**Background**

We sell science and building kits online, mostly to families and schools. Customers ask for a solar powered walking robot kit that they can build in an evening and see at work. Most of our returns come from crushed boxes, missing pieces and models that jam after building. The maker produces educational construction kits. We expect to sell 20,000 a year.

**Goals**

- It walks on legs over a level desk or floor, in direct sun with no other supply, or on one AA cell on dull days. The user chooses sun, cell or off.
- On the cell it covers at least 10 mm a second.
- It stands unaided wherever in its step it is stopped.
- The panel can be aimed at the sun by hand, and stays where it is put.
- The moving parts are in view, so that a child can follow how the motor makes it walk.
- The buyer builds it with common hand tools, and can replace a broken piece later.

**Constraints**

- Built, it stays within 180 mm long, 125 mm wide and 130 mm high while walking, with the panel facing up.
- It weighs at most 220 g with its cell.
- The unbuilt kit fits a box 50 mm deep inside.
- A hand may lean on the body with 50 N, also at the middle of a long side, without bending anything for good.
- The legs may be held still while it is switched on, without harm.
- The cell is a standard AA (IEC R6): at most 14.5 mm across and 50.5 mm long, 1.5 V.
- It is used dry, indoors or outside in fine weather.
- Any moulds must be simple two-part tools without slides. The maker can do only a few joins per kit; the rest goes into the box loose.

---

**Standing up at every moment**

Two cases size this robot. Walking, it carries its own weight, which I take at the limit of 220 g, or 2.2 N. Standing, it must bear a hand's 50 N at the middle of a long side.

Four legs driven from one motor would leave it on two feet for part of each step, so it would need very broad feet or a way of shifting weight. I choose six legs. One crankshaft runs across the body, with a crank on each end, half a turn apart. The middle leg of each side rides on its crank pin, steered at the top by a guide link. Two drive links from the same pin rock the front and rear legs about fixed pivots. A middle foot then stands together with the two end feet of the other side. A crank for each leg would need three geared shafts instead of one.

The crank's throw is 9.5 mm. The middle foot sweeps about 31 mm, and at its lowest reaches some 5 mm below the end feet, which tilts the body by about 4°. An end leg swings through 39° at the front, and its foot, 21 mm from the pivot, sweeps 21 × (sin 26° + sin 13°) = 14 mm. The unequal sweeps mean that feet scuff. I accept that for a linkage with one input; it also means that the robot cannot steer.

**Getting enough from a small panel**

Lifting half the weight on a 9.5 mm crank takes 1.1 N × 9.5 mm, about 10 mN m. I pick a solar motor that runs at 2,500 rpm and 0.27 mN m on 1.5 V, and stalls at 1.2 mN m and 0.3 A. The gearing is 3 × 3.2 × 3.2 × 3.6 = 110.6. At an assumed 65% efficiency, the crank gets 19 mN m running at 23 rpm, and 86 mN m stalled.

A worm would save wheels, but at 30% efficiency the same step would draw about 100 mA, against 60 mA with spur gears. The panel gives 0.2 A at 1 V in full sun, so the spur train leaves more for weak light. The motor lies along the body under its front end, and a crown gear turns the drive across.

The gears sit in an open channel of 0.91 mm galvanised steel, 26 mm wide, bolted under the deck. All its bearing holes are pierced at one station, so the centre distances do not depend on the bends. Plain walls would hide the gears, so the left one, toward which they mesh, has four windows, 9.5 mm high, from the motor's pinion to the crankshaft's gear. They leave 1.25 mm of steel beside the pin holes, 2 mm beside the crankshaft's hole and a strip of 5.5 mm above. The idlers turn on 2 mm steel pins. Hubs and nylon spacers fill each pin from wall to wall, so the builder sets nothing by eye. The E-clip's groove stands 0.4 mm clear of the wall, so it cannot pull the channel in on the gears.

**A body that travels flat**

A moulded body would need the kit's largest mould and would ship mostly air. I use 3 mm plywood for the deck, uprights, legs and links. It is routed, since a laser would leave dark, sooty edges; inside corners therefore keep a 1.3 mm radius. The pieces stay in their sheets until the buyer pushes them out. All six legs are the same piece, and so are all four drive links, which keeps spares few.

Each upright slides over the deck with a 3.3 mm halving slot, and a stamped steel bracket holds it square.

**Pivots that stay free**

If a screw clamped the moving wood directly, each joint would depend on how far the builder backs off the nut. Instead the M3 screw clamps an acetal bush, and the wood runs on the bush's 6 mm spigot in a 6.3 mm hole, with 0.4 mm of end play. A pilot of 5.1 mm grips a 5 mm hole in the next piece, so the bush stays put until the screw comes. There are 12 such pivots. On the two crank pins the middle leg runs on a pin moulded on the crank, and a bush that caps it carries the drive links. All 14 screws have lock nuts.

The collars set the layers. Between front upright and leg the collar is 7 mm, because the screw heads of the guide link's anchor and of the leg's top pass face to face there. Each stands 2.9 mm proud with its washer, which leaves 1.2 mm.

The crankshaft is 3.5 mm hexagon C45 bar. The nylon cranks slide onto it, and an M2 screw in each end holds them. Its head is sunk in the crank, since the middle leg passes close outside. A hexagon offers six positions, so the builder must look that the arms point opposite ways; one flat out and it limps.

**Panel, cell and leads**

A ball joint would need a friction setting that wears. An annealed 1.5 mm steel wire bends by hand and stays. Its foot hooks round a deck screw, and its end turns down through a second hole, so twisting the panel cannot swivel it. The panel sticks on a small welded plate with foam tape.

The cell's holder is bought, with a 14.7 mm bay. A three-position slide switch selects sun, off or cell and never joins the two, so the cell is not charged. Six leads complete the circuit. One tie at the stalk's neck takes the pull off the panel's solder; another holds three leads to the gear frame, clear of the crankshaft and above the windows.

**Making and building**

At 20,000 a year, small two-plate moulds suit the bushes, gears and cranks, since none has an undercut. Frame, brackets and panel plate are stamped; the crankshaft is cut from bar, turned and tapped, and the gear pins are headed from wire. The maker welds the stalk to its plate.

The buyer builds the gearbox first, then deck and uprights, then bolts the gearbox under the deck. Legs and links follow from the inside out, and last the stalk, panel and leads. The switch has solder tags, so an iron belongs among the tools. Every leg unbolts again, and the gear pins' clips are reached from below.

**Check against the brief**

- Walking on sun or cell: the torque suffices on paper, 10 against 19 mN m on the cell, and in sun, at 1 V, against 86 / 1.5 = 57 mN m stalled. Both are to be tested, above all walking in sun.
- Speed of 10 mm/s: two steps a turn at 0.38 turns a second give 10.6 mm/s by the end feet's sweep and 23 by the middle feet's. Both count the whole sweep, but at its ends all four end feet are down and work against each other, so 10 isn't shown. The travel in a turn is to be worked out; if it is short, the gearing must come down. To be tested, because of the scuffing.
- Standing anywhere in the step: three feet are always meant to be down, but motor and cell sit forward. The centre of mass is to be worked out against those feet; if it lies too far forward, the cell's holder must move back. To be tested at the ends of the stride.
- Panel aimed by hand: it stays put, since panel and plate, 0.1 N some 50 mm up, bring at most 5 N mm on the wire's 0.33 mm³, or 15 MPa where soft steel yields at some 200. But the wire will break if it is bent sharply to and fro at one place; how many aimings it bears is to be tested, and if few, a shorter sleeve must leave more of the wire free, to spread the bend.
- Moving parts in view: met for the linkage, and for the gears from the left with the eyes low. The gears mesh 32.5 mm up and as much as 28 mm in from the deck's edge, whose underside is at 47 mm, so they show from up to atan(14.5 / 28) = 27° above the desk. The front upright hides the motor's pinion from straight beside it; it shows from a little farther back.
- Hand tools: missed for the wiring, which needs a soldering iron and crimping pliers. Building time is to be tested. An iron can also burn a child, so the motor, panel, holder and switch must be bought with leads and plugs fitted, at some cost in price and room. The deck's lead holes, 5 and 3.2 mm wide, must grow to let the plugs through. Which plugs, and where they lie under the deck, is to be worked out.
- Repair: met for the wooden pieces and their bushes, which unbolt, and for the cranks, the crankshaft and its gear. Barbs would keep the cranks on for good. With 0.05 mm to spare across the flats, a crank slides off once its middle leg is unbolted and its screw is out; then the shaft draws out sideways and frees its gear. The clearance lets a crank turn about 1.4° either way on the hexagon, so its grip is to be tested. Motor, panel, switch and holder can't be replaced without the iron until they have plugs.
- Size: met, against 180 × 125 × 130 mm. With the legs at full swing it is about 155 mm long; it is 111 mm wide over the screw ends, and about 116 mm high at the top of its step.
- Mass: I first estimated 175 g, but the pieces' volumes and catalogue weights add up to nearer 200 g. Both are under 220 g; to be weighed.
- Box: the stalk with its plate is the deepest loose piece, about 30 mm. On three sheets of plywood that makes 39 mm of the 50. Met, with the sheet layout still to be drawn.
- 50 N at the deck's edge: one middle foot takes 44 N, 25.7 mm from the middle of the frame's wall. On the 2.8 mm³ of a 3 mm shaft that would be about 400 MPa, against a yield of some 450: too near, as the crank's lever twists the shaft too. At 3.5 mm across the flats, 2.8 × (3.5/3)³ = 4.4 mm³ brings about 255 MPa. The twist, 44 N × 9.5 mm on 8.1 mm³, adds 52 MPa of shear, which makes about 270 together. The frame's nearer wall takes 89 N, 5.5 mm from its flange. On the 4.6 mm³ of the strip above the windows that is 107 MPa, against a yield of some 200. So shaft and wall hold on paper. Both are to be tested, with the cranks' grip, the gear teeth and the brackets; a harder press or a fall may bend the shaft. Still to be worked out before release are the last gear's teeth, which take 44 × 9.5 / 9 = 46 N unless the gears turn back, and an end leg's pivot and upright with the hand at a corner.
- Legs held still: the motor takes 1.5 V × 0.3 A = 0.45 W, and there is no fuse. Its warmth is to be tested.
- Cell: met for 14.5 × 50.5 mm; the bay is 14.7 mm across, and its contacts stand 55.6 mm apart, with a spring to take up the rest.
- Moulds and joins: met; no mould needs a slide, and the maker's one join is the stalk's weld. The long hub of the crankshaft's gear has to pass the third wheel, so its far end, which only keeps the gear in place, is just 0.5 mm thick. Whether it fills well is to be tested.
- Dry use: met; the maker's own steel pieces are galvanised or plated, and the bare wood is only for fine weather.

The fitted leads, their plugs and the wider holes are not yet in the model that follows. They hold up its release, for a child's safety.

design.py (build123d, millimetres) builds the pieces and their assembly, and ends with product, the parts list, where each made piece names the folder of its shop programs. Its other words: bodies: what moves as one, the first standing still; joins: how the copies of a body hold; joints: a tree, each at 0 in the pose drawn; loops: pins that close a linkage; couples: gears, screws, belts and cables; cables: drawn only; order: each copy with the way it comes from, and how far; show: about six seconds of the product at work; yearly: how many are made in a year; spec: the ratings, loads, sizes and flows of such a product; drives: what moves each axis; balances: it walks, flies, swims or balances. Part 1 of 2:

FILE: design.py
"""A plywood walking kit with six legs, one motor, a solar panel and an AA cell.

The cell's end is the front (+x), and the right side is -y.
"""
import math

from build123d import *


# Plywood body
PLY = 3
DECK_L, DECK_W, DECK_TOP = 127, 58, 50
DECK_UNDER = DECK_TOP - PLY
NOTCH_W, NOTCH_DEPTH = 30, 5  # the shallow bay in each end of the deck
CUTTER_R = 1.3  # inside corners keep the router's radius
UPRIGHT_IN, UPRIGHT_OUT = DECK_W / 2 - PLY, DECK_W / 2
UPRIGHT_TOP, UPRIGHT_WAIST, UPRIGHT_FOOT = 68, 43, 26.5
UPRIGHT_TAPER, UPRIGHT_R = 4.5, 2
FRONT_W, REAR_W = 32, 21
FRONT_X, REAR_X = (DECK_L - FRONT_W) / 2, -(DECK_L - REAR_W) / 2
SLOT_W, SLOT_RUN = PLY + 0.3, 2.7  # halving slot, and how far it runs on past the deck's shoulder
M3_HOLE, M2_HOLE, M3_SINK, M2_SINK = 3.2, 2.2, 6.3, 4.4  # countersinks to ISO 15065

# Linkage
PIVOT_X, PIVOT_Z = 53, 32
ANCHOR = (FRONT_X, 61)
CRANK = (-1.5, 36.5)
THROW, CRANK_ANGLE = 9.5, 31  # the right crank, up from the front; the left one is half a turn on
THIGH, SHIN = 33.5, 21  # from a leg's pivot to its top hole, and to the middle of its foot
LEG_W, LEG_HEAD_D, FOOT_D = 12.5, 16, 22
DRIVE_L, GUIDE_L = 64.3, 48
LINK_W, LINK_END_D = 9.5, 13
RUN_HOLE, PILOT_HOLE = 6.3, 5  # the wood runs on a bush in the one, and holds a bush in the other

# Pivot bushes: the pilot is pushed into one piece of wood, and the next one runs on the spigot.
# The screw clamps the bush, snug: 0.1 N m over the lock nut's drag, which puts 9 MPa on the spigot.
END_PLAY = 0.4
COLLAR_D, SPIGOT_D, SPIGOT_L, BUSH_BORE = 8, 6, PLY + END_PLAY, M3_HOLE
PILOT_D, PILOT_L, SOCKET_L, SOCKET_GRIP = PILOT_HOLE + 0.1, 2.5, 1.5, 0.08
LEG_COLLAR, REAR_COLLAR, ANCHOR_COLLAR = 7, 3.5, 1.5
DRAFT, LEAD_IN, CORNER_R = 0.6, 0.3, 0.6
WASHER_D, WASHER_T, SMALL_WASHER_T, NYLON_WASHER_D, NYLON_WASHER_T = 10, 0.5, 0.3, 9, 0.8

# Layers: how far each moving piece's inner face lies from the middle
LEG_Y = UPRIGHT_OUT + LEG_COLLAR + END_PLAY / 2
MIDDLE_Y = LEG_Y + 0.5  # the middle leg leaves room for the crank's lock nut
REAR_LINK_Y = LEG_Y + PLY + REAR_COLLAR + END_PLAY / 2
FRONT_LINK_Y = LEG_Y + PLY + LEG_COLLAR + END_PLAY / 2
GUIDE_Y = UPRIGHT_IN - ANCHOR_COLLAR - END_PLAY / 2 - PLY
GUIDE_COLLAR = MIDDLE_Y - UPRIGHT_IN + ANCHOR_COLLAR
CRANK_COLLAR = REAR_LINK_Y - MIDDLE_Y - SPIGOT_L
OVER = PLY + END_PLAY / 2  # from such an inner face to the washer outside it

# Steel brackets between deck and uprights, of the same strip as the gear frame
STEEL_T, BEND_R = 0.91, 0.8
BRACKET_W, BRACKET_L, BRACKET_HOLE, BRACKET_R = 8, 12, 8.5, 3
FRONT_BRACKET_X, REAR_BRACKET_X = 41, -48.5
BRACKET_Y, BRACKET_Z = UPRIGHT_IN - BRACKET_HOLE, DECK_UNDER - BRACKET_HOLE

# Gear frame: a steel channel with a flange under the deck on each side, its top and rear
FRAME_W, FRAME_TOP, FRAME_BOTTOM, FRAME_REAR, FRAME_R = 26, 44.5, 26.5, -16, 2
FRAME_IN = FRAME_W / 2 - STEEL_T  # the walls' inner faces
FLANGE_XS, FLANGE_Y, FLANGE_RIM = (8.5, 18.5), 20.5, 4.5

# Gearing: 30:10 on the crown, twice 32:10, then 36:10
MODULE, PRESSURE_ANGLE, ROOT_R = 0.5, 20, 0.15
SHIFT, THINNING, WHEEL_SHIFT, WHEEL_THINNING = 0.3, 0.05, -0.1, 0.1  # of the idlers' pinions, and of the wheels
PINION_Z, WHEEL_Z, CROWN_Z, OUTPUT_Z = 10, 32, 30, 36
STAGE, LAST_STAGE = WHEEL_Z / PINION_Z, OUTPUT_Z / PINION_Z
RATIO = CROWN_Z / PINION_Z * STAGE**2 * LAST_STAGE
CENTRES, LAST_CENTRES = (MODULE * (PINION_Z + teeth) / 2 + 0.1 for teeth in (WHEEL_Z, OUTPUT_Z))
WHEEL_W, GEAR_L, GEAR_STEP, GEAR_BORE = 2, 9.6, 3.5, 2.15
THRUST_D, THRUST_L = 3.6, 0.6  # the boss on a compound gear's pinion
CROWN_L, CROWN_DISC, CROWN_IN, CROWN_OUT, CROWN_HUB_D = 5.5, 1.2, 7.3, 8.3, 4.6
CROWN_ROOT, CROWN_TIP, CROWN_THINNING = 3.2, 2.15, 0.08  # root and tip from the motor's axis; off each flank
PINION_L, PINION_BORE, PINION_ADDENDUM = 5, 1.96, 0.9  # no shift, and 5.9 over the tips: it passes the frame's hole for the motor's boss
OUTPUT_W, OUTPUT_WEB, OUTPUT_RIM_D, OUTPUT_HUB_D, OUTPUT_HEX_L = 5, 1.6, 13.8, 5.9, 8
MOTOR_X, MOTOR_Z = 42.5, 32.5  # the motor's face, and the height of its axis and of the gear pins
THIRD_X = CRANK[0] + math.sqrt(LAST_CENTRES**2 - (CRANK[1] - MOTOR_Z) ** 2)
SECOND_X, CROWN_X = THIRD_X + CENTRES, THIRD_X + 2 * CENTRES
PIN_XS = [CROWN_X, SECOND_X, THIRD_X]

# Hubs and spacer tubes fill each pin from wall to wall
SPACER_D, SPACER_BORE, SPACER_EDGE = 3.5, 2.2, 0.1
SHORT_SPACER, SPACER, LONG_SPACER = GEAR_STEP, 3 * GEAR_STEP, 4 * GEAR_STEP
GEAR_PLAY = 2 * FRAME_IN - LONG_SPACER - GEAR_L
CROWN_Y = -CROWN_ROOT - CROWN_DISC  # the back of each gear
SECOND_Y, THIRD_Y = (spacer - FRAME_IN + GEAR_PLAY / 2 for spacer in (SPACER, LONG_SPACER))
CROWN_HUB_L = FRAME_IN + CROWN_Y - 0.05  # the mesh seats it on the right wall, which sets the depth of the teeth

# Gear pins: the head lies on the left wall, and an E-clip (DIN 6799, size 1.5) sits in a groove clear of the right one
PIN_D, PIN_L, PIN_HEAD_D, PIN_HEAD_H, PIN_HOLE = 2, 28, 3.6, 0.8, 2.1
CLIP_D, CLIP_BORE, CLIP_T, CLIP_THROAT = 4, 1.5, 0.4, 1.28
PIN_PLAY, GROOVE_W = 0.4, 0.5  # the clip cannot draw the walls in on the gears
GROOVE_AT = FRAME_W + PIN_PLAY  # from under the head

# Crankshaft and cranks
SHAFT_AF, SHAFT_L, SHAFT_PLAY, HEX_MOUTH = 3.5, 68, 0.7, 4.6
CRANK_SLIP, OUTPUT_SLIP, BUSH_SLIP = 0.05, 0.05, 0.1  # clearance across the flats
SHAFT_TIP_D, SHAFT_OVER_D, SHAFT_TIP_L = 3.2, 4.2, 1  # the lead-in, out to beyond the corners
SHAFT_TAP_L = 5  # the M2 thread in each end, for the crank's screw
JOURNAL_D, JOURNAL_L, JOURNAL_HOLE, SHAFT_BUSH_D, SHAFT_BUSH_BORE = 5.6, 2, 5.8, 7.1, 4.2
CRANK_W, CRANK_WEB, CRANK_HUB_D, CRANK_HUB_L, CRANK_BOSS_D, CRANK_BOSS_L, CRANK_PAD = 10.5, 2.5, 7, 10, 9, 4.7, 0.5
NUT_POCKET_AF, NUT_POCKET_DEPTH, NUT_POCKET_MOUTH = 5.4, 4, 6.6  # the lock nut is pressed in, and its screw stands 1.2 out of it
CRANK_Y = MIDDLE_Y - END_PLAY / 2 - CRANK_PAD  # the web's outer face
SHAFT_BUSH_Y = FRAME_W / 2 + SHAFT_PLAY / 2
OUTPUT_L = 2 * (SHAFT_BUSH_Y - JOURNAL_L) - 0.2  # the output gear's hub reaches from bush to bush
SHAFT_BUSH_L = CRANK_Y - CRANK_HUB_L - SHAFT_BUSH_Y

# Windows in the gear frame's left wall, each from its front edge to its rear one
WINDOW_H, WINDOW_Z, WINDOW_R, WINDOW_FRONT = 9.5, 34.25, 1, MOTOR_X - 3.5
PIN_POST, JOURNAL_RIM = 2.3, 2  # steel left on each side of a pin's axis, and beside the journal's hole
WINDOWS = [(WINDOW_FRONT, CROWN_X + PIN_POST), (CROWN_X - PIN_POST, SECOND_X + PIN_POST), (SECOND_X - PIN_POST, THIRD_X + PIN_POST),
           (THIRD_X - PIN_POST, CRANK[0] + JOURNAL_HOLE / 2 + JOURNAL_RIM)]

MOTOR_D, MOTOR_L, MOTOR_BOSS_D, MOTOR_BOSS_H = 24.4, 12.3, 6, 1.2
MOTOR_SHAFT_D, MOTOR_SHAFT_L, MOTOR_SCREW, MOTOR_TAG, MOTOR_TAG_L = 2, 8, 8.5, 8, 2.5
KNURL_D, KNURL_L, KNURL_RIBS = 2.06, 3.5, 12
MOTOR_VENT_D, MOTOR_VENT_R, MOTOR_CRIMP = 1.5, 8.5, 2  # holes in the end cap, and the notches that stake it
MOTOR_HOLE = MOTOR_BOSS_D + 0.1
MOTOR_RPM, MOTOR_RUNNING, MOTOR_STALLED, EFFICIENCY = 2500, 0.27e-3, 1.2e-3, 0.65  # N m, and what the four stages pass

# Cell holder for one AA cell (IEC R6)
CELL_D, CELL_L, BAY_D = 14.3, 50.3, 14.7
HOLDER_X, HOLDER_Y = 14, 3.5
HOLDER_L, HOLDER_W, HOLDER_WALL, HOLDER_FLOOR = 59, 16.6, 1.3, 1.5
HOLDER_SIDE, HOLDER_GRIP, HOLDER_GRIP_L = 7, 12.2, 20
HOLDER_RING_IN, HOLDER_RING_OUT, HOLDER_RING_DEPTH = 5.6, 10, 0.4  # the ring sunk round each rivet
HOLDER_SCREW = 10
CELL_Z = HOLDER_FLOOR + CELL_D / 2
RIVET_HEAD = 0.4
CONTACT_X = HOLDER_L / 2 - HOLDER_WALL - RIVET_HEAD

SWITCH_X, SWITCH_Y = -31.5, 14
SWITCH_L, SWITCH_W, SWITCH_H, SWITCH_EARS, SWITCH_PLATE = 11.6, 6.5, 6.5, 19, 0.5
SWITCH_THROW, SWITCH_TAG, SWITCH_TAG_L, KNOB_W, KNOB_H = 3, 4.5, 3, 3.4, 4.5

# Leads, their splice and their holes in the deck
LEAD_D = 1.2
SPLICE_D, SPLICE_L = 3.6, 8
REAR_LEAD_HOLE, REAR_LEAD_D = (-25, 0.5), 5  # under the stalk
FRONT_LEAD_HOLE, FRONT_LEAD_D = (50, 15), 3.2

# Panel and stalk
PANEL_L, PANEL_W, PANEL_BOARD, PANEL_RESIN, PANEL_RIM = 54, 34, 1, 1.2, 3.2
PANEL_AT, PANEL_YAW, PANEL_PITCH, PANEL_ROLL = (-22, -2, 102.2), -14.5, 16.5, 5
WAFER_W, WAFER_GAP, WAFER_T, FINGER_PITCH, PAD_X = 13, 0.8, 0.2, 3.4, 14.5
PLATE_L, PLATE_W, PLATE_T, PLATE_R, FOAM_T = 42, 20, 0.46, 1.5, 1  # behind the panel
PLATE_HOLE, PLATE_HOLE_Y = 1.5, 11  # the welding jig's pins hold the plate by these
STALK_SCREW_X, STALK_X, STALK_LEAN = -35.5, -27.5, 11
WIRE_D, WIRE_HOOK_R, WIRE_BEND_R, WIRE_TAIL = 1.5, 1.85, 3, 12  # inside the sleeve
WIRE_HOOK, WIRE_TANG, TANG_HOLE, TANG_SINK = 5, 5, 1.7, 3.4  # the hook's end turns down through the deck and keys the foot
SLEEVE_D, SLEEVE_ROOT_D, SLEEVE_PITCH, SLEEVE_RIBS, SLEEVE_LIFT = 8, 6.6, 2.5, 16, 1.8
SLEEVE_BORE, SLEEVE_SLIT = 5.2, 0.3  # slit along its left side
SLEEVE_L = SLEEVE_RIBS * SLEEVE_PITCH

# Cable ties: one at the stalk's neck, one through the gear frame's left wall
TIE_W, TIE_T, TIE_HEAD_L, TIE_HEAD_W, TIE_HEAD_H = 2.5, 1, 5, 4.7, 3.6
STALK_BUNDLE, FRAME_BUNDLE = 3, 4
TIE_TAIL, TIE_DROOP = 12, 45  # the stalk's tie keeps its tail
FRAME_TIE_X, TIE_SLOT_W, TIE_SLOT_H, TIE_BRIDGE = -12.5, TIE_W + 1, TIE_T + 1, 3

LOW = (Align.CENTER, Align.CENTER, Align.MIN)
HIGH = (Align.CENTER, Align.CENTER, Align.MAX)
SIDES = RIGHT, LEFT = -1, 1


# ---------------------------------------------------------------- geometry of the pose

def polar(radius, angle, start=(0, 0)):
    return start[0] + radius * math.cos(math.radians(angle)), start[1] + radius * math.sin(math.radians(angle))


def heading(a, b):
    return math.degrees(math.atan2(b[1] - a[1], b[0] - a[0]))


def meet(a, reach_a, b, reach_b, way):
    """Where a bar from a meets a bar from b; way 1 lies anticlockwise of the line from a to b."""
    span = math.dist(a, b)
    opening = math.degrees(math.acos((reach_a**2 + span**2 - reach_b**2) / (2 * reach_a * span)))
    return polar(reach_a, heading(a, b) + way * opening, a)


def across(point, y, side, angle=0, way=1):
    """A place at point (x, z), y out from the middle on that side; its Z points outward, or inward if way is -1."""
    dx, dz = polar(1, angle)
    return Plane((point[0], side * y, point[1]), (dx, 0, dz), (0, side * way, 0)).location


def hanging(x, y, z, angle=0):
    """A place under the deck, with Z down."""
    return Plane((x, y, z), (*polar(1, angle), 0), (0, 0, -1)).location


def meshing(wheel, wheel_angle, pinion, ratio=STAGE):
    """The angle at which a pinion's tooth stands in a gap of the wheel that it drives."""
    line = heading(wheel, pinion)
    return line + 180 - (wheel_angle - line) * ratio + 180 / PINION_Z


FRONT_PIVOT, REAR_PIVOT = (PIVOT_X, PIVOT_Z), (-PIVOT_X, PIVOT_Z)
PHASE = {RIGHT: CRANK_ANGLE, LEFT: CRANK_ANGLE + 180}
CRANK_PIN = {s: polar(THROW, PHASE[s], CRANK) for s in SIDES}
FRONT_TOP = {s: meet(CRANK_PIN[s], DRIVE_L, FRONT_PIVOT, THIGH, 1) for s in SIDES}
REAR_TOP = {s: meet(CRANK_PIN[s], DRIVE_L, REAR_PIVOT, THIGH, -1) for s in SIDES}
MIDDLE_TOP = {s: meet(CRANK_PIN[s], THIGH, ANCHOR, GUIDE_L, 1) for s in SIDES}

THIRD_ANGLE = meshing(CRANK, CRANK_ANGLE, (THIRD_X, MOTOR_Z), LAST_STAGE)
SECOND_ANGLE = meshing((THIRD_X, MOTOR_Z), THIRD_ANGLE, (SECOND_X, MOTOR_Z))
CROWN_ANGLE = meshing((SECOND_X, MOTOR_Z), SECOND_ANGLE, (CROWN_X, MOTOR_Z))
PINION_ANGLE = (CROWN_ANGLE + 180 / CROWN_Z) * CROWN_Z / PINION_Z
MOTOR = Plane((MOTOR_X, 0, MOTOR_Z), (0, 0, 1), (-1, 0, 0)).location  # of the motor and its frame: X up, Z to the rear

HOLDER = Pos(HOLDER_X, HOLDER_Y, DECK_TOP)
SWITCH = Pos(SWITCH_X, SWITCH_Y, DECK_TOP)
PANEL = Pos(PANEL_AT) * Rot(Z=PANEL_YAW) * Rot(Y=PANEL_PITCH) * Rot(X=PANEL_ROLL)  # the middle of its back
STALK = Pos(STALK_X, 0, DECK_TOP + WIRE_D / 2) * Rot(Y=STALK_LEAN)
SLEEVE = STALK * Pos(0, 0, SLEEVE_LIFT)
STALK_TIE = SLEEVE * Pos(0, (STALK_BUNDLE - SLEEVE_BORE) / 2, SLEEVE_L + TIE_HEAD_W / 2)
FRAME_TIE_Y = FRAME_IN + math.sqrt(FRAME_BUNDLE**2 - TIE_BRIDGE**2) / 2  # it bears on the wall's inner edges
FRAME_TIE = Plane((FRAME_TIE_X, FRAME_TIE_Y, FRAME_TOP - TIE_BRIDGE / 2), (0, 0, 1), (1, 0, 0)).location
SPLICE = Pos(-36, -3, 29) * Rot(Y=50)  # hangs on the three black leads


def spot(place, x=0, y=0, z=0):
    return (place * Pos(x, y, z)).position


def stalk_corners():
    """The stalk wire's centre line from the end of its hook: the foot, the neck under the plate, and its tip."""
    foot = spot(STALK, y=-WIRE_HOOK_R)
    plate = Plane(PANEL).offset(-FOAM_T - PLATE_T - WIRE_D / 2)
    rise = Plane(STALK).z_dir
    neck = foot + rise * ((plate.origin - foot).dot(plate.z_dir) / rise.dot(plate.z_dir))
    return [Vector(STALK_SCREW_X, foot.Y, foot.Z), foot, neck, neck - plate.x_dir * WIRE_TAIL]


# ---------------------------------------------------------------- plywood

DECK_SUNK_HOLES = [(x, s * BRACKET_Y) for x in (FRONT_BRACKET_X, REAR_BRACKET_X) for s in SIDES]
FLANGE_HOLES = [(x, s * FLANGE_Y) for x in FLANGE_XS for s in SIDES]
HOLDER_HOLES = [(HOLDER_X + k * HOLDER_SCREW, HOLDER_Y) for k in (-1, 1)]
SWITCH_HOLES = [(SWITCH_X + k * SWITCH_EARS / 2, SWITCH_Y) for k in (-1, 1)]
DECK_SMALL_HOLES = [*HOLDER_HOLES, *SWITCH_HOLES, (STALK_SCREW_X, 0)]


def make_deck():
    end, bay = DECK_L / 2, DECK_L / 2 - NOTCH_DEPTH
    half = [(bay, NOTCH_W / 2), (end, UPRIGHT_IN - 1), (end, UPRIGHT_IN), (FRONT_X, UPRIGHT_IN), (FRONT_X, UPRIGHT_OUT),
            (REAR_X, UPRIGHT_OUT), (REAR_X, UPRIGHT_IN), (-end, UPRIGHT_IN), (-end, UPRIGHT_IN - 1), (-bay, NOTCH_W / 2)]
    with BuildPart() as deck:
        with BuildSketch() as plan:  # each corner is rebated for its upright
            Polygon(*half, *[(x, -y) for x, y in reversed(half)], align=None)
            inside = [(bay, NOTCH_W / 2), (-bay, NOTCH_W / 2), (FRONT_X, UPRIGHT_IN), (REAR_X, UPRIGHT_IN)]
            fillet([v for v in plan.vertices() if any(math.dist((v.X, abs(v.Y)), p) < 0.01 for p in inside)], CUTTER_R)
            with Locations((SWITCH_X, SWITCH_Y)):
                RectangleRounded(SWITCH_L + 0.8, SWITCH_W + 0.8, CUTTER_R, mode=Mode.SUBTRACT)
        extrude(amount=PLY)
        with Locations(Plane.XY.offset(PLY)):
            with Locations(*DECK_SUNK_HOLES, *FLANGE_HOLES):
                CounterSinkHole(M3_HOLE / 2, M3_SINK / 2, counter_sink_angle=90)
            with Locations(*DECK_SMALL_HOLES):
                Hole(M2_HOLE / 2)
            with Locations((STALK_SCREW_X + WIRE_HOOK, WIRE_HOOK_R)):  # the countersink takes the tang's bend
                CounterSinkHole(TANG_HOLE / 2, TANG_SINK / 2, counter_sink_angle=90)
            with Locations(REAR_LEAD_HOLE):
                Hole(REAR_LEAD_D / 2)
            with Locations(FRONT_LEAD_HOLE):
                Hole(FRONT_LEAD_D / 2)
    return deck.part


def upright(middle, width, bolts, screw_x, side):
    """Its origin lies on its inner face, in the middle of its width, level with the deck's underside."""
    top, waist, foot = (z - DECK_UNDER for z in (UPRIGHT_TOP, UPRIGHT_WAIST, UPRIGHT_FOOT))
    half = [(width / 2 - UPRIGHT_TAPER, foot), (width / 2, waist), (width / 2, top)]
    inward = -math.copysign(1, middle)
    with BuildPart() as plate:
        with BuildSketch() as outline:
            Polygon(*half, *[(-x, y) for x, y in reversed(half)], align=None)
            fillet(outline.vertices(), UPRIGHT_R)
            with Locations((inward * width / 2, PLY / 2)):  # the halving slot slides over the deck
                RectangleRounded(width + 2 * SLOT_RUN, SLOT_W, CUTTER_R, mode=Mode.SUBTRACT)
        extrude(amount=PLY)
        with Locations(*[(x - middle, z - DECK_UNDER, PLY) for x, z in bolts]):
            Hole(PILOT_HOLE / 2)
        with Locations((screw_x - middle, -BRACKET_HOLE, PLY)):
            CounterSinkHole(M3_HOLE / 2, M3_SINK / 2, counter_sink_angle=90)
        if side == LEFT:
            mirror(about=Plane.XZ, mode=Mode.REPLACE)
    return plate.part


def make_right_front_upright():
    return upright(FRONT_X, FRONT_W, [FRONT_PIVOT, ANCHOR], FRONT_BRACKET_X, RIGHT)


def make_left_front_upright():
    return upright(FRONT_X, FRONT_W, [FRONT_PIVOT, ANCHOR], FRONT_BRACKET_X, LEFT)


def make_right_rear_upright():
    return upright(REAR_X, REAR_W, [REAR_PIVOT], REAR_BRACKET_X, RIGHT)


def make_left_rear_upright():
    return upright(REAR_X, REAR_W, [REAR_PIVOT], REAR_BRACKET_X, LEFT)


def necks(outline, width):
    """The corners where a bar of that width runs into its round ends."""
    return [v for v in outline.vertices() if abs(abs(v.Y) - width / 2) < 0.01]


def make_leg():
    with BuildPart() as leg:
        with BuildSketch() as outline:
            with Locations((-SHIN, 0)):
                Circle(FOOT_D / 2)
                Rectangle(SHIN + THIGH, LEG_W, align=(Align.MIN, Align.CENTER))
            with Locations((THIGH, 0)):
                Circle(LEG_HEAD_D / 2)
            fillet(necks(outline, LEG_W), CUTTER_R)
        extrude(amount=PLY)
        Hole(RUN_HOLE / 2)  # runs on a bush
        with Locations((THIGH, 0)):
            Hole(PILOT_HOLE / 2)  # holds the bush of a link
    return leg.part


def link(length):
    with BuildPart() as bar:
        with BuildSketch() as outline:
            Rectangle(length, LINK_W, align=(Align.MIN, Align.CENTER))
            with Locations((0, 0), (length, 0)):
                Circle(LINK_END_D / 2)
            fillet(necks(outline, LINK_W), CUTTER_R)
        extrude(amount=PLY)
        with Locations((0, 0), (length, 0)):
            Hole(RUN_HOLE / 2)
    return bar.part


def make_drive_link():
    return link(DRIVE_L)


def make_guide_link():
    return link(GUIDE_L)


# ---------------------------------------------------------------- moulded bushes and cranks

def drafted(diameter, length):
    """The radius that is left of a diameter after that length of draft; a bore widens over a negative length."""
    return diameter / 2 - length * math.tan(math.radians(DRAFT))


def bush(collar, spigot=SPIGOT_L, pilot=PILOT_L):
    """The collar runs from z = 0 to the shoulder, and the spigot on from there; the pilot lies under it."""
    with BuildPart() as spacer:
        Cone(drafted(COLLAR_D, collar), COLLAR_D / 2, collar, align=LOW)
        with Locations((0, 0, collar)):
            Cone(SPIGOT_D / 2, drafted(SPIGOT_D, spigot), spigot, align=LOW)
        chamfer(spacer.edges().group_by(Axis.Z)[-1], LEAD_IN / 2)
        if pilot:
            Cone(drafted(PILOT_D, pilot), PILOT_D / 2, pilot, align=HIGH)
            chamfer(spacer.edges().group_by(Axis.Z)[0], LEAD_IN)
        with Locations((0, 0, collar)):  # the bore is narrowest at the shoulder
            Cone(BUSH_BORE / 2, drafted(BUSH_BORE, -spigot), spigot, align=LOW, mode=Mode.SUBTRACT)
            Cone(drafted(BUSH_BORE, -collar - pilot), BUSH_BORE / 2, collar + pilot, align=HIGH, mode=Mode.SUBTRACT)
    return spacer.part


def make_leg_bush():
    return bush(LEG_COLLAR)


def make_rear_link_bush():
    return bush(REAR_COLLAR)


def make_guide_bush():
    return bush(GUIDE_COLLAR)


def make_anchor_bush():
    return bush(ANCHOR_COLLAR)


def make_crank_bush():
    """Carries both drive links; its socket is pushed on the crank's pin, down to the floor."""
    mouth = 2 * drafted(SPIGOT_D, SPIGOT_L) - SOCKET_GRIP
    with BuildPart() as spacer:
        add(bush(CRANK_COLLAR, FRONT_LINK_Y - REAR_LINK_Y + SPIGOT_L, 0))
        Cone(mouth / 2, drafted(mouth, SOCKET_L), SOCKET_L, align=LOW, mode=Mode.SUBTRACT)
        add(lead_in(mouth + 2 * LEAD_IN, 0, 1), mode=Mode.SUBTRACT)
    return spacer.part


def hexagon(across_flats):
    with BuildSketch() as section:
        RegularPolygon(across_flats / 2, 6, major_radius=False)
    return section.sketch


def lead_in(mouth, z, way):
    """The cone at a bore's mouth, which lies at that height; the bore runs on along way x Z."""
    with BuildPart() as cone:
        with Locations(Pos(0, 0, z) * Rot(X=90 - 90 * way)):
            Cone(mouth / 2, mouth / 2 - 0.6, 0.6, align=LOW)
    return cone.part


def make_crank():
    """Its origin lies on the shaft's axis, in the web's outer face."""
    with BuildPart() as crank:
        Cone(drafted(CRANK_HUB_D, CRANK_HUB_L), CRANK_HUB_D / 2, CRANK_HUB_L, align=HIGH)
        with Locations((THROW, 0)):
            Cone(drafted(CRANK_BOSS_D, CRANK_BOSS_L), CRANK_BOSS_D / 2, CRANK_BOSS_L, align=HIGH)
            Cylinder(COLLAR_D / 2, CRANK_PAD, align=LOW)  # thrust face for the middle leg
        with Locations((THROW, 0, CRANK_PAD)):  # the pin: the middle leg runs on it, and the crank bush caps it
            Cone(SPIGOT_D / 2, drafted(SPIGOT_D, SPIGOT_L + SOCKET_L), SPIGOT_L + SOCKET_L, align=LOW)
        chamfer(crank.edges().group_by(Axis.Z)[-1], LEAD_IN / 2)
        with BuildSketch():
            SlotCenterPoint((THROW / 2, 0), (THROW, 0), CRANK_W)
        extrude(amount=-CRANK_WEB)
        back = crank.faces().filter_by(Plane.XY).sort_by_distance((THROW / 2, 0, -CRANK_WEB))[0]
        fillet([edge for root in back.inner_wires() for edge in root.edges()], CORNER_R)
        with BuildSketch(Plane.XY.offset(-CRANK_HUB_L)):  # slides on the hexagon shaft down to the socket's floor
            add(hexagon(SHAFT_AF + CRANK_SLIP))
        extrude(amount=SHAFT_L / 2 - CRANK_Y + CRANK_HUB_L, mode=Mode.SUBTRACT)
        add(lead_in(HEX_MOUTH, -CRANK_HUB_L, 1), mode=Mode.SUBTRACT)
        CounterSinkHole(M2_HOLE / 2, M2_SINK / 2, counter_sink_angle=90)  # for the screw into the shaft's end
        with BuildSketch(Plane.XY.offset(-CRANK_BOSS_L)):  # pocket for an ISO 10511 M3 lock nut
            with Locations((THROW, 0)):
                add(hexagon(NUT_POCKET_AF))
        extrude(amount=NUT_POCKET_DEPTH, mode=Mode.SUBTRACT)
        with Locations((THROW, 0)):
            add(lead_in(NUT_POCKET_MOUTH, -CRANK_BOSS_L, 1), mode=Mode.SUBTRACT)
            Hole(M3_HOLE / 2)
    return crank.part


def make_shaft_bush():
    """Turns with the hexagon shaft and is its round journal in the frame."""
    with BuildPart() as sleeve:
        Cone(SHAFT_BUSH_D / 2, drafted(SHAFT_BUSH_D, SHAFT_BUSH_L), SHAFT_BUSH_L, align=LOW)
        Cylinder(JOURNAL_D / 2, JOURNAL_L, align=HIGH)
        chamfer(sleeve.edges().group_by(Axis.Z)[0], LEAD_IN)
        extrude(hexagon(SHAFT_AF + BUSH_SLIP), JOURNAL_L, both=True, mode=Mode.SUBTRACT)
        with Locations((0, 0, JOURNAL_L)):  # beyond the journal the bore clears the shaft's corners
            Cone(SHAFT_BUSH_BORE / 2, drafted(SHAFT_BUSH_BORE, JOURNAL_L - SHAFT_BUSH_L), SHAFT_BUSH_L - JOURNAL_L, align=LOW, mode=Mode.SUBTRACT)
    return sleeve.part


def make_crankshaft():
    """Bright-drawn hexagon bar; each end has a lead-in, and a thread for the screw that holds its crank."""
    end = [(0, 0), (SHAFT_TIP_D / 2, 0), (SHAFT_OVER_D / 2, SHAFT_TIP_L)]
    with BuildPart() as shaft:
        extrude(hexagon(SHAFT_AF), SHAFT_L / 2, both=True)
        with BuildSketch(Plane.XZ):
            Polygon(*[(r, z - SHAFT_L / 2) for r, z in end], *[(r, SHAFT_L / 2 - z) for r, z in reversed(end)], align=None)
        revolve(axis=Axis.Z, mode=Mode.INTERSECT)
        with Locations(*[Pos(0, 0, s * SHAFT_L / 2) * Rot(X=90 - 90 * s) for s in SIDES]):
            Hole(1, SHAFT_TAP_L)  # M2
    return shaft.part


# ---------------------------------------------------------------- gearbox

def involute(angle):
    return math.tan(angle) - angle


def tooth_outline(teeth, shift=SHIFT, thinning=THINNING, addendum=1):
    """An involute wheel with a tooth on +X; each flank is an arc through three of its points."""
    pressure = math.radians(PRESSURE_ANGLE)
    pitch = MODULE * teeth / 2
    base, root, tip = pitch * math.cos(pressure), pitch - MODULE * (1.25 - shift), pitch + MODULE * (addendum + shift)
    thickness = MODULE * (math.pi / 2 + 2 * shift * math.tan(pressure)) - thinning
    start = max(base, root + 1.2 * ROOT_R)

    def flank(radius, middle, way):
        half = thickness / 2 / pitch + involute(pressure) - involute(math.acos(min(base / radius, 1)))
        return polar(radius, middle + way * math.degrees(half))

    with BuildSketch() as wheel:
        with BuildLine():
            for k in range(teeth):
                middle, following = 360 * k / teeth, 360 * (k + 1) / teeth
                for way in (-1, 1):
                    Line(flank(root, middle, way), flank(start, middle, way))
                    ThreePointArc(*[flank(r, middle, way) for r in (start, (start + tip) / 2, tip)])
                ThreePointArc(flank(tip, middle, -1), polar(tip, middle), flank(tip, middle, 1))
                ThreePointArc(flank(root, middle, 1), polar(root, (middle + following) / 2), flank(root, following, -1))
        make_face()
        fillet([v for v in wheel.vertices() if math.hypot(v.X, v.Y) < root + 0.01], ROOT_R)
    return wheel.sketch


def crown_tooth(radius):
    """A crown tooth's section at that radius: the rack that the motor's pinion rolls on there."""
    rolling = radius * PINION_Z / CROWN_Z
    pressure = math.radians(PRESSURE_ANGLE)
    steep = math.acos(MODULE * PINION_Z / 2 * math.cos(pressure) / rolling)
    half_angle = math.pi / 2 / PINION_Z + involute(pressure) - involute(steep)
    half = rolling * (math.pi / PINION_Z - half_angle) - CROWN_THINNING
    right = [(half + (depth - rolling) * math.tan(steep), -CROWN_Y - depth) for depth in (CROWN_ROOT, CROWN_TIP)]
    with BuildSketch(Plane.YZ.offset(radius)) as section:
        Polygon(*right, *[(-y, z) for y, z in reversed(right)], align=None)
    return section.sketch


def make_pinion():
    """Its origin lies in its outer end; the motor's shaft enters from the other."""
    with BuildPart() as pinion:
        extrude(tooth_outline(PINION_Z, 0, THINNING, PINION_ADDENDUM), PINION_L)
        Hole(PINION_BORE / 2)
        add(lead_in(PINION_BORE + 2 * LEAD_IN, PINION_L, -1), mode=Mode.SUBTRACT)
    return pinion.part


def make_crown_gear():
    with BuildPart() as tooth:
        loft([crown_tooth(CROWN_IN), crown_tooth(CROWN_OUT)], ruled=True)
    with BuildPart() as crown:
        Cylinder(CROWN_OUT + 0.1, CROWN_DISC, align=LOW)
        Cone(drafted(CROWN_HUB_D, CROWN_HUB_L), CROWN_HUB_D / 2, CROWN_HUB_L, align=HIGH)
        fillet(crown.faces().filter_by(Plane.XY).sort_by(Axis.Z)[1].inner_wires()[0].edges(), CORNER_R)
        extrude(tooth_outline(PINION_Z), CROWN_L)
        with PolarLocations(0, CROWN_Z):
            add(tooth.part)
        Hole(GEAR_BORE / 2)
        add(lead_in(GEAR_BORE + 2 * LEAD_IN, CROWN_L, -1), mode=Mode.SUBTRACT)
        add(lead_in(GEAR_BORE + 2 * LEAD_IN, -CROWN_HUB_L, 1), mode=Mode.SUBTRACT)
    return crown.part


def make_compound_gear():
    with BuildPart() as gear:
        extrude(tooth_outline(WHEEL_Z, WHEEL_SHIFT, WHEEL_THINNING), WHEEL_W)
        extrude(tooth_outline(PINION_Z), GEAR_L - THRUST_L)
        Cylinder(THRUST_D / 2, GEAR_L, align=LOW)
        Hole(GEAR_BORE / 2)
        add(lead_in(GEAR_BORE + 2 * LEAD_IN, GEAR_L, -1), mode=Mode.SUBTRACT)
    return gear.part


def make_output_gear():
    """Its origin lies in its flat back. It slides on the hexagon shaft, and its long hub passes the third wheel."""
    with BuildPart() as gear:
        extrude(tooth_outline(OUTPUT_Z, WHEEL_SHIFT, WHEEL_THINNING), OUTPUT_W)
        with Locations((0, 0, OUTPUT_WEB)):
            Cone(OUTPUT_RIM_D / 2, drafted(OUTPUT_RIM_D, -OUTPUT_W), OUTPUT_W, align=LOW, mode=Mode.SUBTRACT)
            Cone(OUTPUT_HUB_D / 2, drafted(OUTPUT_HUB_D, OUTPUT_L - OUTPUT_WEB), OUTPUT_L - OUTPUT_WEB, align=LOW)
        fillet(gear.edges().filter_by(Plane.XY).filter_by_position(Axis.Z, OUTPUT_WEB - 0.01, OUTPUT_WEB + 0.01), CORNER_R)
        extrude(hexagon(SHAFT_AF + OUTPUT_SLIP), OUTPUT_HEX_L, mode=Mode.SUBTRACT)
        add(lead_in(HEX_MOUTH, 0, 1), mode=Mode.SUBTRACT)
        with Locations((0, 0, OUTPUT_HEX_L)):  # beyond the hexagon the bore clears the shaft's corners
            Cone(SHAFT_BUSH_BORE / 2, drafted(SHAFT_BUSH_BORE, OUTPUT_HEX_L - OUTPUT_L), OUTPUT_L - OUTPUT_HEX_L, align=LOW, mode=Mode.SUBTRACT)
    return gear.part


def make_gear_pin():
    with BuildPart() as pin:
        Cylinder(PIN_HEAD_D / 2, PIN_HEAD_H, align=LOW)
        fillet(pin.edges().group_by(Axis.Z)[-1], LEAD_IN)
        Cylinder(PIN_D / 2, PIN_L, align=HIGH)
        chamfer(pin.edges().group_by(Axis.Z)[0], LEAD_IN)
        with BuildSketch(Plane.XY.offset(-GROOVE_AT)):  # groove for the clip
            Circle(PIN_D)
            Circle(CLIP_BORE / 2, mode=Mode.SUBTRACT)
        extrude(amount=-GROOVE_W, mode=Mode.SUBTRACT)
    return pin.part


def bent_section(plane, corners, thickness):
    """The section of a strip whose middle runs through these corners."""
    with BuildSketch(plane) as section:
        with BuildLine():
            FilletPolyline(*corners, radius=BEND_R + thickness / 2)
        trace(line_width=thickness)
    return section.sketch


def make_gear_frame():
    """Its origin lies on the motor's axis, in the face that the motor seats on; X is up, the walls run along Z."""
    wall, depth = (FRAME_W - STEEL_T) / 2, MOTOR_X - FRAME_REAR
    bottom, top, roof = FRAME_BOTTOM - MOTOR_Z, FRAME_TOP - MOTOR_Z, DECK_UNDER - MOTOR_Z - STEEL_T / 2
    with BuildPart() as frame:
        channel = [(-wall, depth), (-wall, STEEL_T / 2), (wall, STEEL_T / 2), (wall, depth)]
        extrude(bent_section(Plane.YZ.offset(bottom), channel, STEEL_T), top - bottom, dir=(1, 0, 0))
        fillet(frame.edges().filter_by(Axis.Y).group_by(Axis.Z)[-1], FRAME_R)
        for s in SIDES:
            angle = [(top, s * wall), (roof, s * wall), (roof, s * (FLANGE_Y + FLANGE_RIM))]
            start = Plane.XY.offset(MOTOR_X - FLANGE_XS[1] - FLANGE_RIM)
            extrude(bent_section(start, angle, STEEL_T), FLANGE_XS[1] - FLANGE_XS[0] + 2 * FLANGE_RIM, dir=(0, 0, 1))
        tips = frame.edges().filter_by(Axis.X).group_by(Axis.Y)
        fillet(tips[0] + tips[-1], FRAME_R)
        Hole(MOTOR_HOLE / 2)
        with Locations((0, -MOTOR_SCREW), (0, MOTOR_SCREW)):
            Hole(M2_HOLE / 2)
        with BuildSketch(Plane.XZ):
            with Locations(*[(0, MOTOR_X - x) for x in PIN_XS]):
                Circle(PIN_HOLE / 2)
            with Locations((CRANK[1] - MOTOR_Z, MOTOR_X - CRANK[0])):
                Circle(JOURNAL_HOLE / 2)
        extrude(amount=FRAME_W, both=True, mode=Mode.SUBTRACT)
        with BuildSketch(Plane.XZ):  # for the cable tie; both walls are pierced alike
            with Locations((top - TIE_BRIDGE - TIE_SLOT_H / 2, MOTOR_X - FRAME_TIE_X)):
                RectangleRounded(TIE_SLOT_H, TIE_SLOT_W, TIE_T / 2)
        extrude(amount=FRAME_W, both=True, mode=Mode.SUBTRACT)
        with BuildSketch(Plane.XZ):  # windows on the gears, in the left wall alone
            for front, rear in WINDOWS:
                with Locations((WINDOW_Z - MOTOR_Z, MOTOR_X - (front + rear) / 2)):
                    RectangleRounded(WINDOW_H, front - rear, WINDOW_R)
        extrude(amount=-FRAME_W, mode=Mode.SUBTRACT)
        with BuildSketch(Plane.YZ.offset(roof)):
            with Locations(*[(y, MOTOR_X - x) for x, y in FLANGE_HOLES]):
                Circle(M3_HOLE / 2)
        extrude(amount=STEEL_T, both=True, mode=Mode.SUBTRACT)
    return frame.part


def make_bracket():
    with BuildPart() as bracket:
        angle = [(BRACKET_L, STEEL_T / 2), (STEEL_T / 2, STEEL_T / 2), (STEEL_T / 2, BRACKET_L)]
        extrude(bent_section(Plane.XZ, angle, STEEL_T), BRACKET_W / 2, both=True)
        edges = bracket.edges()
        fillet(edges.filter_by(Axis.Z).group_by(Axis.X)[-1] + edges.filter_by(Axis.X).group_by(Axis.Z)[-1], BRACKET_R)
        with Locations(Pos(BRACKET_HOLE, 0, 0), Pos(0, 0, BRACKET_HOLE) * Rot(Y=90)):
            Hole(M3_HOLE / 2)
    return bracket.part


# ---------------------------------------------------------------- stalk

def make_stalk_wire():
    """Annealed wire: a tang in the deck, a hook under the deck screw, the riser, and a tail that is welded along the panel plate."""
    corners = [c - stalk_corners()[0] for c in stalk_corners()]
    with BuildPart() as wire:
        with BuildLine() as path:
            FilletPolyline((WIRE_HOOK, 2 * WIRE_HOOK_R, -WIRE_TANG), (WIRE_HOOK, 2 * WIRE_HOOK_R, 0), (0, 2 * WIRE_HOOK_R, 0), radius=WIRE_HOOK_R)
            CenterArc((0, WIRE_HOOK_R), WIRE_HOOK_R, 90, 180)
            FilletPolyline(*corners, radius=WIRE_BEND_R)
        with BuildSketch(Plane(path.wire() @ 0, z_dir=path.wire() % 0)):
            Circle(WIRE_D / 2)
        sweep(path=path.wire())
    return wire.part


def pad(thickness):
    with BuildPart() as sheet:
        with BuildSketch():
            RectangleRounded(PLATE_W, PLATE_L, PLATE_R)
        extrude(amount=thickness)
    return sheet.part


def make_panel_plate():
    with BuildPart() as plate:
        add(pad(PLATE_T))
        with Locations(*[(0, s * PLATE_HOLE_Y) for s in SIDES]):
            Hole(PLATE_HOLE / 2)
    return plate.part


def make_foam_pad():
    return pad(FOAM_T)


# ---------------------------------------------------------------- bought units

def make_stalk_sleeve():
    land = SLEEVE_PITCH / 6
    with BuildPart() as sleeve:
        with BuildSketch(Plane.XZ):
            with Locations((SLEEVE_BORE / 2, 0)):
                Rectangle((SLEEVE_ROOT_D - SLEEVE_BORE) / 2, SLEEVE_L, align=Align.MIN)
            with Locations(*[(SLEEVE_ROOT_D / 2, (k + 0.5) * SLEEVE_PITCH) for k in range(SLEEVE_RIBS)]):
                RectangleRounded(SLEEVE_D - SLEEVE_ROOT_D - 0.01, SLEEVE_PITCH - 2 * land, 0.5)
        revolve(axis=Axis.Z)
        Box(SLEEVE_SLIT, SLEEVE_D, SLEEVE_L, align=(Align.CENTER, Align.MIN, Align.MIN), mode=Mode.SUBTRACT)
    return sleeve.part


def cable_tie(bundle):
    outward = (Align.CENTER, Align.MAX, Align.CENTER)
    with BuildPart() as tie:
        Cylinder(bundle / 2 + TIE_T, TIE_W)
        with Locations((0, -(bundle + TIE_T) / 2)):
            Box(TIE_HEAD_L, TIE_HEAD_H, TIE_HEAD_W, align=outward)  # ratchet head
            with Locations((0, -TIE_T / 2)):
                Box(2.5 * TIE_T, TIE_HEAD_H, TIE_W + 0.6, align=outward, mode=Mode.SUBTRACT)  # room for the pawl
            Box(TIE_T, TIE_HEAD_H, TIE_W, align=outward)  # the strap, as far as the head's end
        Hole(bundle / 2)
    return tie.part


def make_stalk_tie():
    with BuildPart() as tie:
        add(cable_tie(STALK_BUNDLE))
        with Locations(Pos(0, -(STALK_BUNDLE + TIE_T) / 2 - TIE_HEAD_H, TIE_W / 2) * Rot(X=TIE_DROOP)):
            Box(TIE_T, TIE_TAIL, TIE_W, align=(Align.CENTER, Align.MAX, Align.MAX))
    return tie.part


def make_frame_tie():
    return cable_tie(FRAME_BUNDLE)


def make_splice():
    with BuildPart() as splice:
        Cylinder(SPLICE_D / 2, SPLICE_L, align=LOW)
        fillet(splice.edges().group_by(Axis.Z)[0], 1)
        with Locations((0, 0, SPLICE_L)):
            Hole(SPLICE_D / 2 - 0.4, SPLICE_L - 1.8)
    return splice.part


def make_panel_board():
    """The board and the resin over it, which falls away at the rim."""
    with BuildPart() as panel:
        Box(PANEL_W, PANEL_L, PANEL_BOARD, align=LOW)
        with BuildSketch(Plane.XY.offset(PANEL_BOARD)):
            Rectangle(PANEL_W, PANEL_L)
        with BuildSketch(Plane.XY.offset(PANEL_BOARD + PANEL_RESIN)):
            Rectangle(PANEL_W - 2 * PANEL_RIM, PANEL_L - 2 * PANEL_RIM)
        loft(ruled=True)
    return panel.part


WAFER_XS = [k * (WAFER_W + WAFER_GAP) / 2 for k in (-1, 1)]
WAFER_L = PANEL_L - 2 * PANEL_RIM - WAFER_GAP


def make_panel_cell():
    with BuildPart() as wafer:
        Box(WAFER_W, WAFER_L, WAFER_T, align=LOW)
    return wafer.part


def make_panel_grid():
    """Three fingers on each cell, a bus bar across them, and the ribbon from cell to cell."""
    with BuildPart() as grid:
        with Locations(*[(x + k * FINGER_PITCH, 0) for x in WAFER_XS for k in (-1, 0, 1)]):
            Box(0.35, WAFER_L - 1.5, 0.1, align=LOW)
        with Locations(*[(x, 0) for x in WAFER_XS]):
            Box(WAFER_W - WAFER_GAP, 1.4, 0.15, align=LOW)
        Box(WAFER_W, 0.7, 0.15, align=LOW)
    return grid.part


def make_panel_pad():
    with BuildPart() as solder:
        Box(3, 4, 0.3, align=HIGH)
    return solder.part


def make_motor():
    with BuildPart() as motor:
        Cylinder(MOTOR_D / 2, MOTOR_L, align=HIGH)
        fillet(motor.edges().group_by(Axis.Z)[-1], 0.9)
        with Locations((0, 0, -MOTOR_L)):
            Cylinder(MOTOR_D / 2 - 0.6, 0.4, align=LOW, mode=Mode.SUBTRACT)  # the end cap sits inside the can's rim
            Cylinder(MOTOR_BOSS_D / 2, 2 * MOTOR_BOSS_H)  # rear bearing
            with Locations((-MOTOR_TAG, 0), (MOTOR_TAG, 0)):
                Box(3, 5, 1)  # brush holders
                Box(0.4, 2, 2 * MOTOR_TAG_L)  # solder tags
            with PolarLocations(MOTOR_VENT_R, 2, 60):
                Cylinder(MOTOR_VENT_D / 2, 1.5, align=LOW, mode=Mode.SUBTRACT)
            with PolarLocations(MOTOR_D / 2, 4, 45):
                Box(MOTOR_CRIMP, MOTOR_CRIMP, 0.6, align=LOW, mode=Mode.SUBTRACT)
        Cylinder(MOTOR_BOSS_D / 2, MOTOR_BOSS_H, align=LOW)
        Hole(MOTOR_SHAFT_D / 2 + 0.02, MOTOR_L - 2)
        with Locations((0, -MOTOR_SCREW), (0, MOTOR_SCREW)):
            Hole(1, 3)  # M2
    return motor.part


def make_motor_shaft():
    with BuildPart() as shaft:
        with Locations((0, 0, MOTOR_SHAFT_L)):
            Cylinder(MOTOR_SHAFT_D / 2, MOTOR_SHAFT_L + MOTOR_L - 2.1, align=HIGH)
        chamfer(shaft.edges().group_by(Axis.Z)[-1], 0.2)
        with BuildSketch(Plane.XY.offset(MOTOR_SHAFT_L - (PINION_L + KNURL_L) / 2)):  # straight knurl
            with PolarLocations(KNURL_D / 2 - 0.2, KNURL_RIBS):
                RegularPolygon(0.2, 4)
        extrude(amount=KNURL_L)
    return shaft.part


def make_holder_tray():
    inside = HOLDER_L - 2 * HOLDER_WALL
    with BuildPart() as tray:
        with BuildSketch(Plane.YZ) as end:
            Rectangle(HOLDER_W, CELL_Z + CELL_D / 2, align=(Align.CENTER, Align.MIN))
            fillet(end.vertices().group_by(Axis.Y)[-1], 5.5)
        extrude(amount=HOLDER_L / 2, both=True)
        with BuildSketch(Plane.XZ):  # low sides, with a grip in the middle of each
            with Locations((0, HOLDER_SIDE)):
                Rectangle(inside, CELL_D, align=(Align.CENTER, Align.MIN))
                Trapezoid(HOLDER_GRIP_L + 6, HOLDER_GRIP - HOLDER_SIDE, 60, align=(Align.CENTER, Align.MIN), mode=Mode.SUBTRACT)
        extrude(amount=HOLDER_W, both=True, mode=Mode.SUBTRACT)
        with Locations(Pos(0, 0, HOLDER_FLOOR + BAY_D / 2) * Rot(Y=90)):
            Cylinder(BAY_D / 2, inside, mode=Mode.SUBTRACT)
        with Locations(Pos(0, 0, CELL_Z) * Rot(Y=90)):
            Hole(1.5)  # for the rivets
        with BuildSketch(*[Plane((k * HOLDER_L / 2, 0, CELL_Z), z_dir=(k, 0, 0)) for k in (-1, 1)]):
            Circle(HOLDER_RING_OUT / 2)
            Circle(HOLDER_RING_IN / 2, mode=Mode.SUBTRACT)
        extrude(amount=-HOLDER_RING_DEPTH, mode=Mode.SUBTRACT)
        with Locations(*[(k * HOLDER_SCREW, 0, HOLDER_FLOOR - 0.1) for k in (-1, 1)]):
            CounterSinkHole(M2_HOLE / 2, M2_SINK / 2, counter_sink_angle=90)
            Cylinder(M2_SINK / 2, 1, align=LOW, mode=Mode.SUBTRACT)
    return tray.part


def make_holder_rivet():
    """A hollow rivet through the end wall: contact inside, solder eye outside."""
    with BuildPart() as rivet:
        Cylinder(3, RIVET_HEAD, align=LOW)
        Cylinder(1.5, HOLDER_WALL + 2 * RIVET_HEAD, align=LOW)
        with Locations((0, 0, RIVET_HEAD + HOLDER_WALL)):
            Cylinder(2.3, RIVET_HEAD, align=LOW)
        Hole(0.9)
    return rivet.part


def make_holder_spring():
    length = 2 * CONTACT_X - CELL_L - 0.5
    with BuildPart() as spring:
        with BuildLine() as coil:
            Helix(length / 4, length, 2.6, center=(0, 0, 0.35), cone_angle=22)
        with BuildSketch(Plane(coil.line @ 0, z_dir=coil.line % 0)):
            Circle(0.35)
        sweep(is_frenet=True)
    return spring.part


def make_cell():
    with BuildPart() as cell:
        Cylinder(CELL_D / 2, CELL_L - 1.2, align=LOW)
        fillet(cell.edges().filter_by(GeomType.CIRCLE), 0.5)
        Cylinder(2.55, CELL_L, align=LOW)
    return cell.part


def make_switch_body():
    with BuildPart() as switch:
        with BuildSketch():
            RectangleRounded(SWITCH_EARS + 4.5, SWITCH_W, 1)
        extrude(amount=SWITCH_PLATE)
        with BuildSketch():
            RectangleRounded(SWITCH_L, SWITCH_W, 0.5)
        extrude(amount=-SWITCH_H)
        with Locations(*[(k * SWITCH_TAG, 0, -SWITCH_H) for k in (-1, 0, 1)]):
            Box(0.5, 2, SWITCH_TAG_L, align=HIGH)  # solder tags
        with Locations((0, 0, SWITCH_PLATE)):
            Box(KNOB_W + 2 * SWITCH_THROW, KNOB_W + 0.2, 3, align=HIGH, mode=Mode.SUBTRACT)
        with Locations((-SWITCH_EARS / 2, 0), (SWITCH_EARS / 2, 0)):
            Hole(M2_HOLE / 2)
    return switch.part


def make_switch_knob():
    with BuildPart() as knob:
        with Locations((0, 0, SWITCH_PLATE - 2.95)):
            Box(KNOB_W, KNOB_W, KNOB_H + 2.95, align=LOW)
        chamfer(knob.edges().group_by(Axis.Z)[-1], 0.3)
    return knob.part


# ---------------------------------------------------------------- standard fasteners

def cross_recess(top, span):
    with BuildPart() as recess:
        with Locations((0, 0, top)):
            Cone(span / 6, span / 2, span / 2, align=HIGH)
        with BuildSketch(Plane.XY.offset(top)):
            Rectangle(span, span / 4.5)
            Rectangle(span / 4.5, span)
        extrude(amount=-span, mode=Mode.INTERSECT)
    return recess.part


def make_pan_screw(d, length):
    """ISO 7045."""
    head_d, head_h = {2: (4, 1.6), 3: (5.6, 2.4)}[d]
    with BuildPart() as screw:
        Cylinder(head_d / 2, head_h, align=LOW)
        fillet(screw.edges().group_by(Axis.Z)[-1], 0.55 * head_h)
        Cylinder(d / 2, length, align=HIGH)
        chamfer(screw.edges().group_by(Axis.Z)[0], 0.12 * d)
        add(cross_recess(head_h, d), mode=Mode.SUBTRACT)
    return screw.part

def make_sunk_screw(d, length):
    """ISO 7046, with its origin in the head's top."""
    head_d, sink = {2: (3.8, M2_SINK), 3: (5.5, M3_SINK)}[d]
    with BuildPart() as screw:
        Cone(d / 2, sink / 2, (sink - d) / 2, align=HIGH)
        Cylinder(head_d / 2, sink, mode=Mode.INTERSECT)
        Cylinder(d / 2, length, align=HIGH)
        chamfer(screw.edges().group_by(Axis.Z)[0], 0.12 * d)
        add(cross_recess(0, d), mode=Mode.SUBTRACT)
    return screw.part


def make_lock_nut(d):
    """ISO 10511, with its nylon insert."""
    flats, high, overall = {2: (4, 1.6, 2.2), 3: (5.5, 2.4, 4)}[d]
    with BuildPart() as blank:
        Cylinder(flats * 0.58, high, align=LOW)
        chamfer(blank.edges().filter_by(GeomType.CIRCLE), flats * 0.07)
    with BuildPart() as nut:
        extrude(hexagon(flats), high)
        add(blank.part, mode=Mode.INTERSECT)
        Cylinder(flats * 0.47, overall, align=LOW)
        fillet(nut.edges().group_by(Axis.Z)[-1], flats * 0.08)
        Hole(d / 2)
    return nut.part


def make_washer(outside, bore, thickness):
    with BuildPart() as washer:
        Cylinder(outside / 2, thickness, align=LOW)
        Hole(bore / 2)
    return washer.part


def make_spacer(length):
    with BuildPart() as tube:
        Cylinder(SPACER_D / 2, length, align=LOW)
        Hole(SPACER_BORE / 2)
        chamfer(tube.edges().filter_by(GeomType.CIRCLE), SPACER_EDGE)
    return tube.part


def make_pin_clip():
    """DIN 6799, open toward +X; the windows between its three lugs are left out"""
    with BuildPart() as clip:
        with BuildSketch():
            Circle(CLIP_D / 2)
            Circle(CLIP_BORE / 2, mode=Mode.SUBTRACT)
            Rectangle(CLIP_D, CLIP_THROAT, align=(Align.MIN, Align.CENTER), mode=Mode.SUBTRACT)
        extrude(amount=CLIP_T)
    return clip.part


# ---------------------------------------------------------------- bolted pivots, right before left

def both(points, y, way=1, toward=None):
    """The places of a piece on both sides; points and toward are one point, or one for each side."""
    pick = lambda p, s: p[s] if isinstance(p, dict) else p
    return [across(pick(points, s), y, s, heading(pick(points, s), pick(toward, s)) if toward else 0, way) for s in SIDES]


def lifted(places, by=WASHER_T):
    return [place * Pos(0, 0, by) for place in places]


def at_pivots(y, way=1):
    return both(FRONT_PIVOT, y, way) + both(REAR_PIVOT, y, way)


# Washers under the screw heads, and under the nuts
PIVOT_HEADS, PIVOT_NUTS = at_pivots(LEG_Y + OVER), at_pivots(UPRIGHT_IN, -1)
FRONT_HEADS, FRONT_NUTS = both(FRONT_TOP, LEG_Y, -1), both(FRONT_TOP, FRONT_LINK_Y + OVER)
REAR_HEADS, REAR_NUTS = both(REAR_TOP, LEG_Y, -1), both(REAR_TOP, REAR_LINK_Y + OVER)
MIDDLE_HEADS, MIDDLE_NUTS = both(MIDDLE_TOP, MIDDLE_Y + PLY), both(MIDDLE_TOP, GUIDE_Y - END_PLAY / 2, -1)
ANCHOR_HEADS, ANCHOR_NUTS = both(ANCHOR, UPRIGHT_OUT), both(ANCHOR, GUIDE_Y - END_PLAY / 2, -1)
CRANK_HEADS = both(CRANK_PIN, FRONT_LINK_Y + OVER)
BRACKET_SCREWS = [(x, BRACKET_Z) for x in (FRONT_BRACKET_X, REAR_BRACKET_X)]


def on_pin(x, y, angle=0):
    """A place on the gear pin at x, with Z to the left."""
    return across((x, MOTOR_Z), y, LEFT, angle)


if __name__ == "__main__":
    leg, drive_link, guide_link, bracket, crank = make_leg(), make_drive_link(), make_guide_link(), make_bracket(), make_crank()
    leg_bush, rear_link_bush, guide_bush, anchor_bush = make_leg_bush(), make_rear_link_bush(), make_guide_bush(), make_anchor_bush()
    crank_bush, shaft_bush, compound_gear = make_crank_bush(), make_shaft_bush(), make_compound_gear()
    gear_pin, pin_clip, gear_spacer = make_gear_pin(), make_pin_clip(), make_spacer(SPACER)
    panel_cell, panel_pad, holder_rivet = make_panel_cell(), make_panel_pad(), make_holder_rivet()
    short_screw, pivot_screw, long_screw = (make_pan_screw(3, length) for length in (16, 20, 25))
    motor_screw, small_screw = make_pan_screw(2, 3), make_pan_screw(2, 10)
    sunk_screw, holder_screw, crank_screw = make_sunk_screw(3, 10), make_sunk_screw(2, 8), make_sunk_screw(2, 6)
    lock_nut, small_nut = make_lock_nut(3), make_lock_nut(2)
    large_washer, washer = make_washer(WASHER_D, M3_HOLE, WASHER_T), make_washer(7, M3_HOLE, WASHER_T)
    nylon_washer, small_washer = make_washer(NYLON_WASHER_D, M3_HOLE, NYLON_WASHER_T), make_washer(5, M2_HOLE, SMALL_WASHER_T)
    assembly = Compound(children=[
        Pos(0, 0, DECK_UNDER) * make_deck(),  # Deck-1
        across((FRONT_X, DECK_UNDER), UPRIGHT_IN, RIGHT) * make_right_front_upright(),  # Right front upright-1
        across((FRONT_X, DECK_UNDER), UPRIGHT_IN, LEFT) * make_left_front_upright(),  # Left front upright-1
        across((REAR_X, DECK_UNDER), UPRIGHT_IN, RIGHT) * make_right_rear_upright(),  # Right rear upright-1
        across((REAR_X, DECK_UNDER), UPRIGHT_IN, LEFT) * make_left_rear_upright(),  # Left rear upright-1
        *[hanging(x, s * UPRIGHT_IN, DECK_UNDER, -90 * s) * bracket for x, _ in BRACKET_SCREWS for s in SIDES],  # Bracket
        *[place * leg for place in both(FRONT_PIVOT, LEG_Y, toward=FRONT_TOP)],  # Leg
        *[place * leg for place in both(REAR_PIVOT, LEG_Y, toward=REAR_TOP)],  # Leg
        *[place * leg for place in both(CRANK_PIN, MIDDLE_Y, toward=MIDDLE_TOP)],  # Leg
        *[place * drive_link for place in both(CRANK_PIN, FRONT_LINK_Y, toward=FRONT_TOP)],  # Drive link
        *[place * drive_link for place in both(CRANK_PIN, REAR_LINK_Y, toward=REAR_TOP)],  # Drive link
        *[place * guide_link for place in both(ANCHOR, GUIDE_Y, toward=MIDDLE_TOP)],  # Guide link
        *[place * leg_bush for place in at_pivots(UPRIGHT_OUT) + both(FRONT_TOP, LEG_Y + PLY)],  # Leg bush
        *[place * rear_link_bush for place in both(REAR_TOP, LEG_Y + PLY)],  # Rear link bush
        *[place * guide_bush for place in both(MIDDLE_TOP, MIDDLE_Y, -1)],  # Guide bush
        *[place * anchor_bush for place in both(ANCHOR, UPRIGHT_IN, -1)],  # Anchor bush
        *[place * crank_bush for place in both(CRANK_PIN, MIDDLE_Y + OVER)],  # Crank bush
